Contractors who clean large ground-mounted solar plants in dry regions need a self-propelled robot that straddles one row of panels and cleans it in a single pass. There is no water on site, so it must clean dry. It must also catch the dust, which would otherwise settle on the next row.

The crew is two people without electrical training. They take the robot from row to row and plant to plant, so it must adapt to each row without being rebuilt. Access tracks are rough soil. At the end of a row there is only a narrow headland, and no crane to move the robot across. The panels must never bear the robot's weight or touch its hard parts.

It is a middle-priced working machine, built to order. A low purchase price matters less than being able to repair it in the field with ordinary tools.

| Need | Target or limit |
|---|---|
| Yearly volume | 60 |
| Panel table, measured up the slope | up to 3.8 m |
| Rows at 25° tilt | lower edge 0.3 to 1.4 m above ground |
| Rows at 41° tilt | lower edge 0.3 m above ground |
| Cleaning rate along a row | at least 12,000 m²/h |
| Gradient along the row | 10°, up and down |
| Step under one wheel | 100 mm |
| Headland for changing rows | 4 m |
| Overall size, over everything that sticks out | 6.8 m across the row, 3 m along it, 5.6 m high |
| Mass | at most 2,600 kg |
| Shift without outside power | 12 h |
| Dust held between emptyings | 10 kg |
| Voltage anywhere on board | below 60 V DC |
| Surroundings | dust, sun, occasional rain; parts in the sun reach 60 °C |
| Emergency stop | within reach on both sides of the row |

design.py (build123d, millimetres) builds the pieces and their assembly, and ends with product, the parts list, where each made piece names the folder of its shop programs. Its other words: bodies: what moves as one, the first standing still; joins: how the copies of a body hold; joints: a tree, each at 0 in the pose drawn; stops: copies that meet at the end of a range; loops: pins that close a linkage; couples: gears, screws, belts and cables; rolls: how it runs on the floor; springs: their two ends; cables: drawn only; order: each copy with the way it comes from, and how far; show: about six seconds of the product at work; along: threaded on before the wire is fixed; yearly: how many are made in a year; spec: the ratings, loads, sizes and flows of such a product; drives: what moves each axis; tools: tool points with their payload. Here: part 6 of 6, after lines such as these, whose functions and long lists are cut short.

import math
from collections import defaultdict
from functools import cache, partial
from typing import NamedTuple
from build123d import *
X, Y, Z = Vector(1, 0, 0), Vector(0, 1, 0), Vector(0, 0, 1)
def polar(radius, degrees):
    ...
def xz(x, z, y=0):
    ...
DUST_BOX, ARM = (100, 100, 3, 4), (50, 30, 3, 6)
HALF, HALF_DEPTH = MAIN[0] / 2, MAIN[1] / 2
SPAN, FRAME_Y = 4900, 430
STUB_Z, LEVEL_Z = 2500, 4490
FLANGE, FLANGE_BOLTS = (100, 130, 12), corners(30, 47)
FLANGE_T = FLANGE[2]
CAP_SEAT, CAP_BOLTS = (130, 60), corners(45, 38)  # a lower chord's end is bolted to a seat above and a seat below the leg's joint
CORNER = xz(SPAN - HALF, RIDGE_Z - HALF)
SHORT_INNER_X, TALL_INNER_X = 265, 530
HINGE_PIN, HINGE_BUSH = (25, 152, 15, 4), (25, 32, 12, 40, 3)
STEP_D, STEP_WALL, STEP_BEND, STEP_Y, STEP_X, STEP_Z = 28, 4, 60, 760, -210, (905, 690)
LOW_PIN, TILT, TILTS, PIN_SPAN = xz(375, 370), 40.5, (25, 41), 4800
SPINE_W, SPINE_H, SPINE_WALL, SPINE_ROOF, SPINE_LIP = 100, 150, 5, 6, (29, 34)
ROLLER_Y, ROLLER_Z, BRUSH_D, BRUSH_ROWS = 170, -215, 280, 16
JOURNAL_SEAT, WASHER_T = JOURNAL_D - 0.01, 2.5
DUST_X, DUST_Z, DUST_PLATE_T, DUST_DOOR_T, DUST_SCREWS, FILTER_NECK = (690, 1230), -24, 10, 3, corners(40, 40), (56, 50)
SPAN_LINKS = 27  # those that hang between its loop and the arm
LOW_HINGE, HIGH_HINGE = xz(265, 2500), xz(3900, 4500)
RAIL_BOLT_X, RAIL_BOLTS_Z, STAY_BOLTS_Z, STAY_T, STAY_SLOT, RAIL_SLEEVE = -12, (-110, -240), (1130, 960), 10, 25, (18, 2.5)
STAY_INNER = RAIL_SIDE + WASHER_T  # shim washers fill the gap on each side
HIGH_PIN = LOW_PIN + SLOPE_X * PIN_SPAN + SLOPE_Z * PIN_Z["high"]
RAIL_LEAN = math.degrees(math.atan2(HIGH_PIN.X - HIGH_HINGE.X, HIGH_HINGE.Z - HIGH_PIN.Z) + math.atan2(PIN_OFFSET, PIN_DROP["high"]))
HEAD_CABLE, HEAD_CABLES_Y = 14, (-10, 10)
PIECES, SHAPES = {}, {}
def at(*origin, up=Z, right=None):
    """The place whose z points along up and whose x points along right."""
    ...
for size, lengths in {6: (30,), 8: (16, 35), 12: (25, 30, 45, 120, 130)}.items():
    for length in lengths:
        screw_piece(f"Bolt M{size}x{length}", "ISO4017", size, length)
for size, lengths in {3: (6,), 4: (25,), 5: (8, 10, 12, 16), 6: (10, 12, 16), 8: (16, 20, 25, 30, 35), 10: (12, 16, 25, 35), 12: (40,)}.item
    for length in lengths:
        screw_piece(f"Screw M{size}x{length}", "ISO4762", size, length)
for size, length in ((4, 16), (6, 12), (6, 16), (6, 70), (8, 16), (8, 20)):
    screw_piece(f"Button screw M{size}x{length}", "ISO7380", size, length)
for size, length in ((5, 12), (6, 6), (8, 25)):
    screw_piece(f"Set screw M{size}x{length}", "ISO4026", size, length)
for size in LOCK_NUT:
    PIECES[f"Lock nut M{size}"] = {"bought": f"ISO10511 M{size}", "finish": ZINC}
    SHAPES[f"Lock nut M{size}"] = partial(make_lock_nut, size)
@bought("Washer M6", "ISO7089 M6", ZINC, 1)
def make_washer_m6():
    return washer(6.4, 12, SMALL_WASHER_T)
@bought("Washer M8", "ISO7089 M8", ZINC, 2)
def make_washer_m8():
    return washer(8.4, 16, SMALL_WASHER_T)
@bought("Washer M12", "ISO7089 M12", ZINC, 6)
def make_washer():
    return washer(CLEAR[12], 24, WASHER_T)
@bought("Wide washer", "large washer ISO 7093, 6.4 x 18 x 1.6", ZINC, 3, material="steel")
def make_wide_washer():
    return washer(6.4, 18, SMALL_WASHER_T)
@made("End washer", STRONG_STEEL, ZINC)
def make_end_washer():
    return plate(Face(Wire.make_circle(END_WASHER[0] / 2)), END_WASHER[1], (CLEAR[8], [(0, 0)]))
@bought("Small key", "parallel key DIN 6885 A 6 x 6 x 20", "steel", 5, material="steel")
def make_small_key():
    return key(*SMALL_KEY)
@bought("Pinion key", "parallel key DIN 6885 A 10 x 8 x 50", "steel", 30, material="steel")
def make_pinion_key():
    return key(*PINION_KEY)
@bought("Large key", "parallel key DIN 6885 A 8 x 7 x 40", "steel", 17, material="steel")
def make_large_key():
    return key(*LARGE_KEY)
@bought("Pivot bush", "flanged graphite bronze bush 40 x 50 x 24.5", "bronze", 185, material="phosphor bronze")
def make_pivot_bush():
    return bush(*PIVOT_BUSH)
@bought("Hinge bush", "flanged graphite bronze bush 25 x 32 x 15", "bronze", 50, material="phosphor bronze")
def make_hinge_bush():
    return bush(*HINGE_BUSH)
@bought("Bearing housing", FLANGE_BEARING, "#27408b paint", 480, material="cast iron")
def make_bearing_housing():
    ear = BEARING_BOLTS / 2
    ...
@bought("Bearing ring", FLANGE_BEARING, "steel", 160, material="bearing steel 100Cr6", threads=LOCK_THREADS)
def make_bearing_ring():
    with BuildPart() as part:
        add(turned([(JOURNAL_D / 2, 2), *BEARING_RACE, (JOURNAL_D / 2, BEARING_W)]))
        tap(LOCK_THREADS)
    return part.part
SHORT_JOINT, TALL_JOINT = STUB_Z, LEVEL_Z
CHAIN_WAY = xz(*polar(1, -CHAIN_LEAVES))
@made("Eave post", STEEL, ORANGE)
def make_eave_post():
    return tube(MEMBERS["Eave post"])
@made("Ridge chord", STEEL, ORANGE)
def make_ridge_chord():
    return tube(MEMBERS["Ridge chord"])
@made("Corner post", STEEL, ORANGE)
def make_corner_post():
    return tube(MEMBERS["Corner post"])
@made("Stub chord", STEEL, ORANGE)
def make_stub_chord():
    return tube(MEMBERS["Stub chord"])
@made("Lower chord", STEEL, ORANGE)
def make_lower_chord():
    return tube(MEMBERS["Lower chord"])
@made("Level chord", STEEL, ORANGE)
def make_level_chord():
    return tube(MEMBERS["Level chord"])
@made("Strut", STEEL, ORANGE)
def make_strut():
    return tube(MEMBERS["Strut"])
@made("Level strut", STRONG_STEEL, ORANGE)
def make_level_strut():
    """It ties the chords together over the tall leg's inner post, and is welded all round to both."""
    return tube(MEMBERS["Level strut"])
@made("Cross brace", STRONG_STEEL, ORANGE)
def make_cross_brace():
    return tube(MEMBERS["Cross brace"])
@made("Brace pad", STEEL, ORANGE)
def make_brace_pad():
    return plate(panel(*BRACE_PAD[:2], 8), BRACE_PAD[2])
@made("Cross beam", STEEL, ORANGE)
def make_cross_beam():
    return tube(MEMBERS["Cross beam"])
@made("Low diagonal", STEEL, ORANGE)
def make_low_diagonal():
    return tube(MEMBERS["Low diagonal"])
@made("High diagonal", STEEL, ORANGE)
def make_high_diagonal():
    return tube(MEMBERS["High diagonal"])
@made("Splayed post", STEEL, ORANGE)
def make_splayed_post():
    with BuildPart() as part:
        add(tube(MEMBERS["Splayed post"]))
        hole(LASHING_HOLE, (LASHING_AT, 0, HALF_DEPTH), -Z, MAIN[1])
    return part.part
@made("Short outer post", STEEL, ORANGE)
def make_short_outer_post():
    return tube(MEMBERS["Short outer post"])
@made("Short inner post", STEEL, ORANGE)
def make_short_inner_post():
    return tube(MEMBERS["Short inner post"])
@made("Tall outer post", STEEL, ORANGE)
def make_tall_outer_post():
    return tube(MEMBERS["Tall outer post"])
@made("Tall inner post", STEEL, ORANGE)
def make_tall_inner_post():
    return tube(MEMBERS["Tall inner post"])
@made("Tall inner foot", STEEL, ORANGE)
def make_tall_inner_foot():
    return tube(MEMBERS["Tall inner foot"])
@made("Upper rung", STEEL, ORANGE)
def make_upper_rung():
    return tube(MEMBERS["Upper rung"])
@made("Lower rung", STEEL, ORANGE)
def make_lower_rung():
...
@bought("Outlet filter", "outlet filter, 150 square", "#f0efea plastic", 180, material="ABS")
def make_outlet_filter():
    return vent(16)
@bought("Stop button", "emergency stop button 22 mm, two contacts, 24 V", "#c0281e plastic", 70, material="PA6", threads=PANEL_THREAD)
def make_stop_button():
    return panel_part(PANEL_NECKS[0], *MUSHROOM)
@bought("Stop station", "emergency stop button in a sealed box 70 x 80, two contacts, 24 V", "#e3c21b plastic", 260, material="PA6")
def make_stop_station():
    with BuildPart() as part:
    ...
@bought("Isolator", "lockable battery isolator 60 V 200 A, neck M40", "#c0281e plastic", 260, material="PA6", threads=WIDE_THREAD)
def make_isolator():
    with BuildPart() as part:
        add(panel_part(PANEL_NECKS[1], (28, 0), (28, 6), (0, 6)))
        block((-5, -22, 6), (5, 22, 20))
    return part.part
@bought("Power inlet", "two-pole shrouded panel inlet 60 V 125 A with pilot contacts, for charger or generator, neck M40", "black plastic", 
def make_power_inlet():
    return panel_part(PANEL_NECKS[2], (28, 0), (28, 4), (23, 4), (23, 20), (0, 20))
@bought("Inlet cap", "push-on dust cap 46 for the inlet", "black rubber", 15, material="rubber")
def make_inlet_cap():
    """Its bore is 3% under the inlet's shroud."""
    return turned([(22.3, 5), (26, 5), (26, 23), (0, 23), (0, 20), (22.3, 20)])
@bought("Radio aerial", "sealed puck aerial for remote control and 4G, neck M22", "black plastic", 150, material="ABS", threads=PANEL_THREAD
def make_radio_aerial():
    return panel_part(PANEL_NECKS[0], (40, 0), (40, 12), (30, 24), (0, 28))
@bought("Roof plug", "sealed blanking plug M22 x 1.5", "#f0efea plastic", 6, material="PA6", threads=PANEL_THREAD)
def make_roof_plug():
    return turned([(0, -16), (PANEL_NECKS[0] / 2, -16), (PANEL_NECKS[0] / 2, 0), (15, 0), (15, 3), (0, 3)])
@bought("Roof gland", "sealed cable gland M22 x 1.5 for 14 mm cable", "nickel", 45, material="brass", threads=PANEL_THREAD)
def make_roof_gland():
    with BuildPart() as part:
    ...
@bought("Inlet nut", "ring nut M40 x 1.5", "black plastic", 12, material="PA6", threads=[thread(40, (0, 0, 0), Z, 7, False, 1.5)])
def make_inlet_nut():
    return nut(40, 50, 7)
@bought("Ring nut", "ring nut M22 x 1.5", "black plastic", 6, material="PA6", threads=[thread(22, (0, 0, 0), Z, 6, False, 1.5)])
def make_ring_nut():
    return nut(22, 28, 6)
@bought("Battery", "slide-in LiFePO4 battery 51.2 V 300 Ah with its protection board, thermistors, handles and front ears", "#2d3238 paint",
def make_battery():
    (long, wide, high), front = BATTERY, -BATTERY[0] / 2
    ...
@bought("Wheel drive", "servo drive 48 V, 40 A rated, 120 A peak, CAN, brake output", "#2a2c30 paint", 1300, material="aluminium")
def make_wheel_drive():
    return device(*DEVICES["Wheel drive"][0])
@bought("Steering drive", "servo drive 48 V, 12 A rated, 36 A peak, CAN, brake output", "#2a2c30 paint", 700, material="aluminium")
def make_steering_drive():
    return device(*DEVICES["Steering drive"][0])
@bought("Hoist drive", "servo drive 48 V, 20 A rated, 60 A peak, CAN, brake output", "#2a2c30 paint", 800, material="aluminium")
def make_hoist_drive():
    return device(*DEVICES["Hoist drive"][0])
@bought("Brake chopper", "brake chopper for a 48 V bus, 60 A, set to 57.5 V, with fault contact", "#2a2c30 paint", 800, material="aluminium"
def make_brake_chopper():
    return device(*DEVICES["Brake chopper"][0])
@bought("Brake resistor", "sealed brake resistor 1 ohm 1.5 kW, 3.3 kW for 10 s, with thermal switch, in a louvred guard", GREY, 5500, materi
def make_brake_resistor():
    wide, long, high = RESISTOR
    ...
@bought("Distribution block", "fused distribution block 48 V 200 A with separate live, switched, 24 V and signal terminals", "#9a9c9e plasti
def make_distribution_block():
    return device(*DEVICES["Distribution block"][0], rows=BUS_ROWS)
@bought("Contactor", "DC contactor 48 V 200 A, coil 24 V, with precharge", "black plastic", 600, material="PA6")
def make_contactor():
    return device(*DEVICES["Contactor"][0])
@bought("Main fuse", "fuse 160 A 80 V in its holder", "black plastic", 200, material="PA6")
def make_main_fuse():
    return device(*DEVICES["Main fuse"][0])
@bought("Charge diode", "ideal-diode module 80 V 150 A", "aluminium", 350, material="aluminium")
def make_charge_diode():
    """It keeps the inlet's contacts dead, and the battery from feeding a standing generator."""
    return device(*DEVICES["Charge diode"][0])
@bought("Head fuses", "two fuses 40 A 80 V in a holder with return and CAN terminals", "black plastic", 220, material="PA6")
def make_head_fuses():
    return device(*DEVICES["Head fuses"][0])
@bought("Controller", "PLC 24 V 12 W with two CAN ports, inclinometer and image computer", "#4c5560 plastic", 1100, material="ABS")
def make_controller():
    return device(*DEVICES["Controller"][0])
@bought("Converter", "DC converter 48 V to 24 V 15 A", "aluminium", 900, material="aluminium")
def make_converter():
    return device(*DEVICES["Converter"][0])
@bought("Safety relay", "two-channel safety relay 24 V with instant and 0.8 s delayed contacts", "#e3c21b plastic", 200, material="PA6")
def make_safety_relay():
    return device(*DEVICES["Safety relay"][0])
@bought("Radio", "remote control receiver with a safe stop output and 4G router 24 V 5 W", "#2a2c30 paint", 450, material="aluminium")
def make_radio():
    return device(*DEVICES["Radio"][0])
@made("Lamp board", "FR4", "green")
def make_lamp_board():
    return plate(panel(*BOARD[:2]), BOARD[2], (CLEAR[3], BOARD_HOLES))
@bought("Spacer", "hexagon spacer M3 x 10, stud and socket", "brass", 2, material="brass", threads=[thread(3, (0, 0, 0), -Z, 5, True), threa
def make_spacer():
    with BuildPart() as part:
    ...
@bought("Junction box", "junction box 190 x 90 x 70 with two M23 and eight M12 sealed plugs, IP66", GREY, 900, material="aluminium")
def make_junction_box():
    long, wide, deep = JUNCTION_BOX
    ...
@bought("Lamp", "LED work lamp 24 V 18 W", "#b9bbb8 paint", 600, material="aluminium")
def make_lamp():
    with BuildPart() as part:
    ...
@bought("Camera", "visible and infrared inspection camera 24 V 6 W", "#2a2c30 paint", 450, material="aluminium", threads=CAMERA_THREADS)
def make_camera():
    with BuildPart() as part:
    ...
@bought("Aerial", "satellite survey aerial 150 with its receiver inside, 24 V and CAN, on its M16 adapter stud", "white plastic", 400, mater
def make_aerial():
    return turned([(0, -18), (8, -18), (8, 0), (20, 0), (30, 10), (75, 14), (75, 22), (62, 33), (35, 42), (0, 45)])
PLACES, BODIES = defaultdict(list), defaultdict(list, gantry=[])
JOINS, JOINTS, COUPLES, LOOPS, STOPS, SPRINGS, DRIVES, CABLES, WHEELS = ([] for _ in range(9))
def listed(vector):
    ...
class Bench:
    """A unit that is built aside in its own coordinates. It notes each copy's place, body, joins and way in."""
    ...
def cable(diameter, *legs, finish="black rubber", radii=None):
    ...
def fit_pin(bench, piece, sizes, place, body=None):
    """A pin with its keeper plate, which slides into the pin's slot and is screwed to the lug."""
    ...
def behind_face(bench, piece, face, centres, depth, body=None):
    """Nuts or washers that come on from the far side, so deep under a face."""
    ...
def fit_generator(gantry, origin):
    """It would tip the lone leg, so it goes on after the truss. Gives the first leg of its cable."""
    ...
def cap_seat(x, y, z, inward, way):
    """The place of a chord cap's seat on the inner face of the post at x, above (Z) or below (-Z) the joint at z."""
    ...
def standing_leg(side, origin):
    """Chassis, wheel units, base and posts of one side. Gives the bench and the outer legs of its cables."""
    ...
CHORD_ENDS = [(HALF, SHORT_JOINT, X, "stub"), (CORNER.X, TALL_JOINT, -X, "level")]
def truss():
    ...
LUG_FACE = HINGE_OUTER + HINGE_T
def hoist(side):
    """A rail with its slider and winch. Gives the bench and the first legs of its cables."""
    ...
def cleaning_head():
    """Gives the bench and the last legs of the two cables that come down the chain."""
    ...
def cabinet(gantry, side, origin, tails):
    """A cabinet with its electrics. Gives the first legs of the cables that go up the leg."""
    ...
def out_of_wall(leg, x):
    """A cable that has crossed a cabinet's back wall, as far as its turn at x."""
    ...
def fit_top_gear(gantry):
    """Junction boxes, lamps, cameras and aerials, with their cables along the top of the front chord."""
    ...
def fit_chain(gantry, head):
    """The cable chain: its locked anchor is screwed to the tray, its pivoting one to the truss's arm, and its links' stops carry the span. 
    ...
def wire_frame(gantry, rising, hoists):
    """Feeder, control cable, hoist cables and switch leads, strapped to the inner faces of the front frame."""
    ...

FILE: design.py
def build():
    gantry = Bench("robot")
    origins = {"low": Location(), "high": Pos(SPAN, 0, 0) * Rot(0, 0, 180)}
    legs = {side: standing_leg(side, origin) for side, origin in origins.items()}
    gantry.fit(*(leg for leg, tails in legs.values()))
    gantry.fit(truss(), way=Z, travel=300)
    for x, z in ((HALF, SHORT_JOINT + FLANGE_T), (SHORT_INNER_X, STUB_Z - HALF), (SPAN - TALL_INNER_X, LEVEL_Z - HALF), (CORNER.X, TALL_JOINT + FLANGE_T)):
        gantry.screw("Bolt M12x25", at(x, 0, z), [(dx, end * FRAME_Y + dy) for end in (-1, 1) for dx, dy in FLANGE_BOLTS])
    for x, z, inward, chord in CHORD_ENDS:
        for end in (-1, 1):
            behind_face(gantry, "Bolt M12x30", cap_seat(x, end * FRAME_Y, z, inward, -Z), CAP_BOLTS[2:], 0)
    legs["high"][1]["generator"] = fit_generator(gantry, origins["high"])

    hoists = {side: hoist(side) for side in origins}
    for side, hinge, keeper in (("low", LOW_HINGE, -X), ("high", HIGH_HINGE, Z)):
        gantry.fit(hoists[side][0], path=[[150, 0, 0]] if side == "low" else [[-60, 0, -90]])
        fit_pin(gantry, "Hinge pin", HINGE_PIN, at(*hinge + Y * LUG_FACE, up=Y, right=keeper))
    stay, centres, grip = at(LOW_HINGE.X + RAIL_BOLT_X, -STAY_INNER - STAY_T, 0, up=-Y), [(0, z) for z in STAY_BOLTS_Z], 2 * (STAY_INNER + STAY_T)
    gantry.put("Washer M12", *[stay * Pos(x, z, -depth) for x, z in centres for depth in (STAY_T + WASHER_T, grip - STAY_T)], way=X, travel=60)
    gantry.screw("Washer M12", stay, centres)
    gantry.screw("Bolt M12x130", stay, centres, WASHER_T)
    behind_face(gantry, "Washer M12", stay, centres, grip)
    behind_face(gantry, "Lock nut M12", stay, centres, grip + WASHER_T)

    head, head_tails = cleaning_head()
    gantry.fit(head, path=[[44, 0, -65], [0, -1700, 0]])
    for side, centre, keeper in (("low", LOW_PIN, -X), ("high", HIGH_PIN, xz(*polar(1, RAIL_LEAN + HIGH_LUG_ANGLE)))):
        fit_pin(gantry, "Hinge pin", HINGE_PIN, at(*centre - Y * LUG_FACE, up=-Y, right=keeper), f"{side} slider")
    inside_chain = fit_chain(gantry, head)
    fit_top_gear(gantry)

    rising = {side: cabinet(gantry, side, origin, legs[side][1]) for side, origin in origins.items()}
    wire_frame(gantry, rising, hoists)
    for y, leg, tail in zip(HEAD_CABLES_Y, rising["low"]["head"], head_tails):
        turn = CHAIN_ROOT + CHAIN_WAY * (40 + y)
        through = gantry.on(turn + Y * (FRAME_Y - 40), turn + Y * y) + [(body, pin + Y * y) for body, pin in zip(inside_chain, CHAIN_PINS)][::-1]
        cable(HEAD_CABLE, out_of_wall(leg, 310 + y), through, tail)
    return gantry.steps


ORDER = build()
LINK_HINGES = [joint for joint in JOINTS if joint.get("limp")]
SPAN_SAGS = {joint["name"]: joint["range"][1] for joint in LINK_HINGES[-SPAN_LINKS:]}  # its weight lays the chain's span on its back stops

def copies(piece):
    return [place * SHAPES[piece]() for place in PLACES[piece]]


if __name__ == "__main__":
    assembly = Compound(children=[
        *copies("Bolt M6x30"),  # Bolt M6x30
        *copies("Bolt M8x16"),  # Bolt M8x16
        *copies("Bolt M8x35"),  # Bolt M8x35
        *copies("Bolt M12x25"),  # Bolt M12x25
        *copies("Bolt M12x30"),  # Bolt M12x30
        *copies("Bolt M12x45"),  # Bolt M12x45
        *copies("Bolt M12x120"),  # Bolt M12x120
        *copies("Bolt M12x130"),  # Bolt M12x130
        *copies("Screw M3x6"),  # Screw M3x6
        *copies("Screw M4x25"),  # Screw M4x25
        *copies("Screw M5x8"),  # Screw M5x8
        *copies("Screw M5x10"),  # Screw M5x10
        *copies("Screw M5x12"),  # Screw M5x12
        *copies("Screw M5x16"),  # Screw M5x16
        *copies("Screw M6x10"),  # Screw M6x10
        *copies("Screw M6x12"),  # Screw M6x12
        *copies("Screw M6x16"),  # Screw M6x16
        *copies("Screw M8x16"),  # Screw M8x16
        *copies("Screw M8x20"),  # Screw M8x20
        *copies("Screw M8x25"),  # Screw M8x25
        *copies("Screw M8x30"),  # Screw M8x30
        *copies("Screw M8x35"),  # Screw M8x35
        *copies("Screw M10x12"),  # Screw M10x12
        *copies("Screw M10x16"),  # Screw M10x16
        *copies("Screw M10x25"),  # Screw M10x25
        *copies("Screw M10x35"),  # Screw M10x35
        *copies("Screw M12x40"),  # Screw M12x40
        *copies("Button screw M4x16"),  # Button screw M4x16
        *copies("Button screw M6x12"),  # Button screw M6x12
        *copies("Button screw M6x16"),  # Button screw M6x16
        *copies("Button screw M6x70"),  # Button screw M6x70
        *copies("Button screw M8x16"),  # Button screw M8x16
        *copies("Button screw M8x20"),  # Button screw M8x20
        *copies("Set screw M5x12"),  # Set screw M5x12
        *copies("Set screw M6x6"),  # Set screw M6x6
        *copies("Set screw M8x25"),  # Set screw M8x25
        *copies("Lock nut M4"),  # Lock nut M4
        *copies("Lock nut M5"),  # Lock nut M5
        *copies("Lock nut M8"),  # Lock nut M8
        *copies("Lock nut M10"),  # Lock nut M10
        *copies("Lock nut M12"),  # Lock nut M12
        *copies("Washer M6"),  # Washer M6
        *copies("Washer M8"),  # Washer M8
        *copies("Washer M12"),  # Washer M12
        *copies("Wide washer"),  # Wide washer
        *copies("End washer"),  # End washer
        *copies("Small key"),  # Small key
        *copies("Pinion key"),  # Pinion key
        *copies("Large key"),  # Large key
        *copies("Pivot bush"),  # Pivot bush
        *copies("Hinge bush"),  # Hinge bush
        *copies("Bearing housing"),  # Bearing housing
        *copies("Bearing ring"),  # Bearing ring
        *copies("Eave post"),  # Eave post
        *copies("Ridge chord"),  # Ridge chord
        *copies("Corner post"),  # Corner post
        *copies("Stub chord"),  # Stub chord
        *copies("Lower chord"),  # Lower chord
        *copies("Level chord"),  # Level chord
        *copies("Strut"),  # Strut
        *copies("Level strut"),  # Level strut
        *copies("Cross brace"),  # Cross brace
        *copies("Brace pad"),  # Brace pad
        *copies("Cross beam"),  # Cross beam
        *copies("Low diagonal"),  # Low diagonal
        *copies("High diagonal"),  # High diagonal
        *copies("Splayed post"),  # Splayed post
        *copies("Short outer post"),  # Short outer post
        *copies("Short inner post"),  # Short inner post
        *copies("Tall outer post"),  # Tall outer post
        *copies("Tall inner post"),  # Tall inner post
        *copies("Tall inner foot"),  # Tall inner foot
        *copies("Upper rung"),  # Upper rung
        *copies("Lower rung"),  # Lower rung
        *copies("Leg beam"),  # Leg beam
        *copies("Leg brace"),  # Leg brace
        *copies("Beam cap"),  # Beam cap
        *copies("Brace cap"),  # Brace cap
        *copies("Middle post"),  # Middle post
        *copies("Tower"),  # Tower
        *copies("Low top chord"),  # Low top chord
        *copies("High top chord"),  # High top chord
        *copies("Truss boss"),  # Truss boss
        *copies("Flange"),  # Flange
        *copies("Tapped flange"),  # Tapped flange
        *copies("Foot flange"),  # Foot flange
        *copies("Tower flange"),  # Tower flange
        *copies("Strut plate"),  # Strut plate
        *copies("Strut pad"),  # Strut pad
        *copies("Lashing pad"),  # Lashing pad
        *copies("Lashing sleeve"),  # Lashing sleeve
        *copies("Chord cap"),  # Chord cap
        *copies("Cap seat"),  # Cap seat
        *copies("Corner plate"),  # Corner plate
        *copies("Leg plate"),  # Leg plate
        *copies("Ridge mast"),  # Ridge mast
        *copies("Eave mast"),  # Eave mast
        *copies("Camera hood"),  # Camera hood
        *copies("Rail lug"),  # Rail lug
        *copies("Rail hanger"),  # Rail hanger
        *copies("Keeper"),  # Keeper
        *copies("Pivot pin"),  # Pivot pin
        *copies("Hinge pin"),  # Hinge pin
        *copies("Base beam"),  # Base beam
        *copies("Buffer pad"),  # Buffer pad
        *copies("Base cap"),  # Base cap
        *copies("Shoe"),  # Shoe
        *copies("Cheek"),  # Cheek
        *copies("Damper bracket"),  # Damper bracket
        *copies("Guide bar"),  # Guide bar
        *copies("Rail stay"),  # Rail stay
        *copies("Short bearer"),  # Short bearer
        *copies("Long bearer"),  # Long bearer
        *copies("Bump stop"),  # Bump stop
        *copies("Chassis beam"),  # Chassis beam
        *copies("Pivot lug"),  # Pivot lug
        *copies("Damper lug"),  # Damper lug
        *copies("Drum floor"),  # Drum floor
        *copies("Drum wall"),  # Drum wall
        *copies("Drum back"),  # Drum back
        *copies("Drum gusset"),  # Drum gusset
        *copies("Drum post"),  # Drum post
        *copies("Drum lid"),  # Drum lid
        *copies("Step rail"),  # Step rail
        *copies("Damper body"),  # Damper body
        *copies("Damper rod"),  # Damper rod
        *copies("Damper spring"),  # Damper spring
        *copies("Damper bush"),  # Damper bush
        *copies("Damper pin"),  # Damper pin
        *copies("Tray hanger"),  # Tray hanger
        *copies("Tray arm"),  # Tray arm
        *copies("Tube cap"),  # Tube cap
        *copies("Deck"),  # Deck
        *copies("Generator mount"),  # Generator mount
        *copies("Generator"),  # Generator
        *copies("Fuel tank"),  # Fuel tank
        *copies("Wheel motor"),  # Wheel motor
        *copies("Wheel rotor"),  # Wheel rotor
        *copies("Wheel gearbox"),  # Wheel gearbox
        *copies("Wheel hub"),  # Wheel hub
        *copies("Steering motor"),  # Steering motor
        *copies("Steering rotor"),  # Steering rotor
        *copies("Steering gearbox"),  # Steering gearbox
        *copies("Steering output"),  # Steering output
        *copies("Roller motor"),  # Roller motor
        *copies("Roller rotor"),  # Roller rotor
        *copies("Roller gearbox"),  # Roller gearbox
        *copies("Roller output"),  # Roller output
        *copies("Hoist motor"),  # Hoist motor
        *copies("Hoist rotor"),  # Hoist rotor
        *copies("Hoist gearbox"),  # Hoist gearbox
        *copies("Worm wheel"),  # Worm wheel
        *copies("Tyre"),  # Tyre
        *copies("Rim"),  # Rim
        *copies("Inner ring"),  # Inner ring
        *copies("Toothed ring"),  # Toothed ring
        *copies("Pinion"),  # Pinion
        *copies("Carrier top"),  # Carrier top
        *copies("Carrier side"),  # Carrier side
        *copies("Carrier rib"),  # Carrier rib
        *copies("Mudguard"),  # Mudguard
        *copies("Guard band"),  # Guard band
        *copies("Pinion cover"),  # Pinion cover
        *copies("Guard boss"),  # Guard boss
        *copies("Port plug"),  # Port plug
        *copies("Guard lid"),  # Guard lid
        *copies("Guard post"),  # Guard post
        *copies("Steering switch"),  # Steering switch
        *copies("Angle switch"),  # Angle switch
        *copies("Cable clip"),  # Cable clip
        *copies("Switch nut"),  # Switch nut
        *copies("Sensor hub"),  # Sensor hub
        *copies("Radar"),  # Radar
        *copies("Fixed rail"),  # Fixed rail
        *copies("Swinging rail"),  # Swinging rail
        *copies("Rail sleeve"),  # Rail sleeve
        *copies("Stop block"),  # Stop block
        *copies("End buffer"),  # End buffer
        *copies("Rail switch"),  # Rail switch
        *copies("Slack switch"),  # Slack switch
        *copies("Gearbox plate"),  # Gearbox plate
        *copies("Bearing plate"),  # Bearing plate
        *copies("Lean vane"),  # Lean vane
        *copies("Rope guard"),  # Rope guard
        *copies("Drum shaft"),  # Drum shaft
        *copies("Rope drum"),  # Rope drum
        *copies("Rope ball"),  # Rope ball
        *copies("Slider plate"),  # Slider plate
        *copies("Rope shelf"),  # Rope shelf
        *copies("Low slider lug"),  # Low slider lug
        *copies("Tilt striker"),  # Tilt striker
        *copies("High slider lug"),  # High slider lug
        *copies("Eye bolt"),  # Eye bolt
        *copies("Ferrule"),  # Ferrule
        *copies("Roller stud"),  # Roller stud
        *copies("Guide roller"),  # Guide roller
        *copies("Spine"),  # Spine
        *copies("Nozzle"),  # Nozzle
        *copies("Intake wall"),  # Intake wall
        *copies("Intake lip"),  # Intake lip
        *copies("Intake screw"),  # Intake screw
        *copies("Slot spacer"),  # Slot spacer
        *copies("Spine plug"),  # Spine plug
        *copies("Low end plate"),  # Low end plate
        *copies("Clean-out plug"),  # Clean-out plug
        *copies("High end plate"),  # High end plate
        *copies("End skirt"),  # End skirt
        *copies("Skirt strip"),  # Skirt strip
        *copies("Motor spacer"),  # Motor spacer
        *copies("Jack block"),  # Jack block
        *copies("Head lug"),  # Head lug
        *copies("Joint shell"),  # Joint shell
        *copies("Joint rubber"),  # Joint rubber
        *copies("Joint core"),  # Joint core
        *copies("Hood"),  # Hood
        *copies("Cable hood"),  # Cable hood
        *copies("Tray hood"),  # Tray hood
        *copies("Horn hood"),  # Horn hood
        *copies("Hood flap"),  # Hood flap
        *copies("Notched flap"),  # Notched flap
        *copies("Horn"),  # Horn
        *copies("Sensor bracket"),  # Sensor bracket
        *copies("Sensor nut"),  # Sensor nut
        *copies("Cleat"),  # Cleat
        *copies("Distance sensor"),  # Distance sensor
        *copies("Chain tray"),  # Chain tray
        *copies("Chain arm"),  # Chain arm
        *copies("Chain link"),  # Chain link
        *copies("Anchor link"),  # Anchor link
        *copies("Roller core"),  # Roller core
        *copies("Roller plug"),  # Roller plug
        *copies("Brush retainer"),  # Brush retainer
        *copies("Idle hub"),  # Idle hub
        *copies("Drive hub"),  # Drive hub
        *copies("Brush"),  # Brush
        *copies("Pulley"),  # Pulley
        *copies("Belt"),  # Belt
        *copies("Belt guard"),  # Belt guard
        *copies("Dust box"),  # Dust box
        *copies("Blower plate"),  # Blower plate
        *copies("Dust door frame"),  # Dust door frame
        *copies("Door ring"),  # Door ring
        *copies("Dust door"),  # Dust door
        *copies("Filter"),  # Filter
        *copies("Filter gasket"),  # Filter gasket
        *copies("Blower"),  # Blower
        *copies("Impeller"),  # Impeller
        *copies("Head driver"),  # Head driver
        *copies("Head converter"),  # Head converter
        *copies("Cabinet shell"),  # Cabinet shell
        *copies("Lintel"),  # Lintel
        *copies("Hinge lug"),  # Hinge lug
        *copies("Door lug"),  # Door lug
        *copies("Pivot screw"),  # Pivot screw
        *copies("Lock body"),  # Lock body
        *copies("Lock knob"),  # Lock knob
        *copies("Lock cam"),  # Lock cam
        *copies("Skid"),  # Skid
        *copies("Battery post"),  # Battery post
        *copies("Cabinet floor"),  # Cabinet floor
        *copies("Cabinet roof"),  # Cabinet roof
        *copies("Cabinet cover"),  # Cabinet cover
        *copies("Cover gasket"),  # Cover gasket
        *copies("Panel boss"),  # Panel boss
        *copies("Mounting panel"),  # Mounting panel
        *copies("Floor grommet"),  # Floor grommet
        *copies("Wall grommet"),  # Wall grommet
        *copies("Head grommet"),  # Head grommet
        *copies("Blind grommet"),  # Blind grommet
        *copies("Carrier grommet"),  # Carrier grommet
        *copies("Beam grommet"),  # Beam grommet
        *copies("Lid grommet"),  # Lid grommet
        *copies("Lead grommet"),  # Lead grommet
        *copies("Hood grommet"),  # Hood grommet
        *copies("Horn grommet"),  # Horn grommet
        *copies("Filter fan"),  # Filter fan
        *copies("Outlet filter"),  # Outlet filter
        *copies("Stop button"),  # Stop button
        *copies("Stop station"),  # Stop station
        *copies("Isolator"),  # Isolator
        *copies("Power inlet"),  # Power inlet
        *copies("Inlet cap"),  # Inlet cap
        *copies("Radio aerial"),  # Radio aerial
        *copies("Roof plug"),  # Roof plug
        *copies("Roof gland"),  # Roof gland
        *copies("Inlet nut"),  # Inlet nut
        *copies("Ring nut"),  # Ring nut
        *copies("Battery"),  # Battery
        *copies("Wheel drive"),  # Wheel drive
        *copies("Steering drive"),  # Steering drive
        *copies("Hoist drive"),  # Hoist drive
        *copies("Brake chopper"),  # Brake chopper
        *copies("Brake resistor"),  # Brake resistor
        *copies("Distribution block"),  # Distribution block
        *copies("Contactor"),  # Contactor
        *copies("Main fuse"),  # Main fuse
        *copies("Charge diode"),  # Charge diode
        *copies("Head fuses"),  # Head fuses
        *copies("Controller"),  # Controller
        *copies("Converter"),  # Converter
        *copies("Safety relay"),  # Safety relay
        *copies("Radio"),  # Radio
        *copies("Lamp board"),  # Lamp board
        *copies("Spacer"),  # Spacer
        *copies("Junction box"),  # Junction box
        *copies("Lamp"),  # Lamp
        *copies("Camera"),  # Camera
        *copies("Aerial"),  # Aerial
    ])

product = {
    "name": "Straddling solar panel cleaning robot",
    "yearly": 60,
    "pieces": PIECES,
    "bodies": dict(BODIES),
    "joins": JOINS,
    # The lifts set the panels' lower edge from 0.3 to 1.4 m and the tilt from 25 to 41 degrees. The truss limits them together: 1.4 m goes with 25 degrees, and 41 degrees with 0.3 m.
    # The hoists' encoders keep to these limits, with 50 mm and 0.6 degrees beyond them only for following a leg that sinks at a step. The tilt switch (24 degrees) and the lean switch (48.5) stop both hoists within 0.5 degrees, and head or rail would meet the tall leg only at 22 and 51.
    # The tall leg's inner posts limit the table's width: at 25 degrees to 4300 mm with its edge at 0.3 m and 4190 mm at 1.4 m; the whole brush is free from 33 degrees.
    "joints": JOINTS,
    "stops": STOPS,
    "loops": LOOPS,
    "couples": COUPLES,
    "springs": SPRINGS,
    "rolls": {"along": [0, 1, 0], "wheels": WHEELS},
    "drives": DRIVES,
    "tools": [{"on": "Spine-1", "at": listed(on_head(PIN_SPAN / 2, 0, ROLLER_Z - BRUSH_D / 2)), "payload_kg": 10}],
    # Supply rails
    #   48 V bus: battery 51.2 V 300 Ah on 35 mm2 leads through the 160 A fuse and the isolator. Each inlet (charger; generator, 56.8 V 97 A) feeds its cabinet's
    #   fuse and isolator through a diode, and has its own return to the distribution block. Pilot cores start and stop the generator, and bar driving on the charger.
    #   The 22 mm feeder (2 x 25 mm2, fused at 125 A in each distribution block) runs unbroken between the cabinets; with both isolators off, all is dead. Nothing is over 60 V.
    #   48 V drives, the head's included: from the bus through each cabinet's 200 A contactor. Either stop button, the tray's or the remote's opens the safety relay:
    #   the drives ramp down and the generator stops, and after 0.8 s both contactors drop and all brakes close.
    #   24 V 15 A: the converter, for PLC, radio, safety relay, contactor coils, brakes, fans and sensors, and through the lamp board for lamps and cameras.
    #   24 V 3 A, twice on the head: a converter beside each head driver takes 48 V from it and feeds its sensor inputs and horn output, by one 7 mm lead of four cores.
    #   Braking: what a full or frosty battery refuses goes at 57.5 V through a chopper on each cabinet's switched bus (14 mm, 2 x 6 mm2) to the resistor on its roof.
    #   The two take 3 kW for good and 6.6 kW in a stop; going down 10 degrees at 1 m/s returns 2.4 kW, and a stop from there 5.3.
    # Loads
    #   Wheel motor, brake and encoder (4): wheel drive, 40 A, 120 A peak; 18 mm torsion hybrid cable (6 mm2) through the floor grommet, chassis beam and slewing ring.
    #   All four stop together if one trips or lags, so that the gantry isn't racked.
    #   Steering motor, brake and encoder (4): steering drive, 36 A peak; 9 mm hybrid cable beside it.
    #   Steering switches (8) and radars (8; two look each way along the row, and two each way across it): sensor hub in each drum; 7 mm 24 V and CAN cable from the distribution block.
    #   Hoist motor, brake and encoder (2): hoist drive, 20 A, 60 A peak; 14 mm hybrid cable (2.5 mm2), unbroken.
    #   Rail switches (4), slack-rope switches (2) and the lean switch: 4 mm leads to the junction boxes, then the 16 mm control cable to the PLC.
    #   Roller motors with Hall sensors (2) and blower at 48 V; horn, tilt switch and distance sensors (4) at 24 V: the two head drivers, 60 A peak a channel. Their two 14 mm cables
    #   (2 x 6 mm2 and CAN) run from the low contactor's switched side through a 40 A fuse each, up the rear of the short leg and through the chain.
    #   Lamps, cameras (Ethernet) and satellite receivers (CAN), 2 each: junction boxes, then the control cable's own pairs to the lamp board and PLC.
    #   Radio: coaxial lead to the aerial on the cabinet's roof. Stop buttons and fans (2 each): distribution blocks. Stop station: 6 mm lead to the generator, then its cable's pilot cores.
    "cables": CABLES,
    "order": ORDER,
    "show": [
        {"move": {"low lift": 144, "high lift": -1126, **SPAN_SAGS}, "seconds": 1},
        {"move": {"low lift": 1243, "high lift": -183, **SPAN_SAGS}, "seconds": 1},
        {"move": {"low lift": 500, "high lift": -500, **SPAN_SAGS}, "seconds": 0.7},
        {"move": {"roll": 1200, "front roller": 1440, "rear roller": -1440, "impeller": 3600}, "seconds": 2, "steady": True},
        {"move": {f"{side} {end} steering": 90 for side in ("low", "high") for end in ("front", "rear")}, "seconds": 0.8},
        {"move": {"low lift": 0, "high lift": 0, **dict.fromkeys(SPAN_SAGS, 0), **{f"{side} {end} steering": 0 for side in ("low", "high") for end in ("front", "rear")}}, "seconds": 1},
    ],
    "spec": {
        "size": [6100, 2600, 4900], "grams": 2300000, "volts": 48, "watts": 1280, "run_hours": 12,
        "loads": [{"on": "Step rail-1", "newtons": 1000, "way": [0, 0, -1], "at": [STEP_X, 0, STEP_Z[1]]}],
        "flows": [{"of": "air", "in": listed(on_head(PIN_SPAN / 2, 0, THROAT_SCREWS_Z)), "out": listed(on_head(DUST_X[1] + DUST_PLATE_T + 23, (SPINE_W + DUST_BOX[0]) / 2, DUST_Z + 46))}],
    },
}
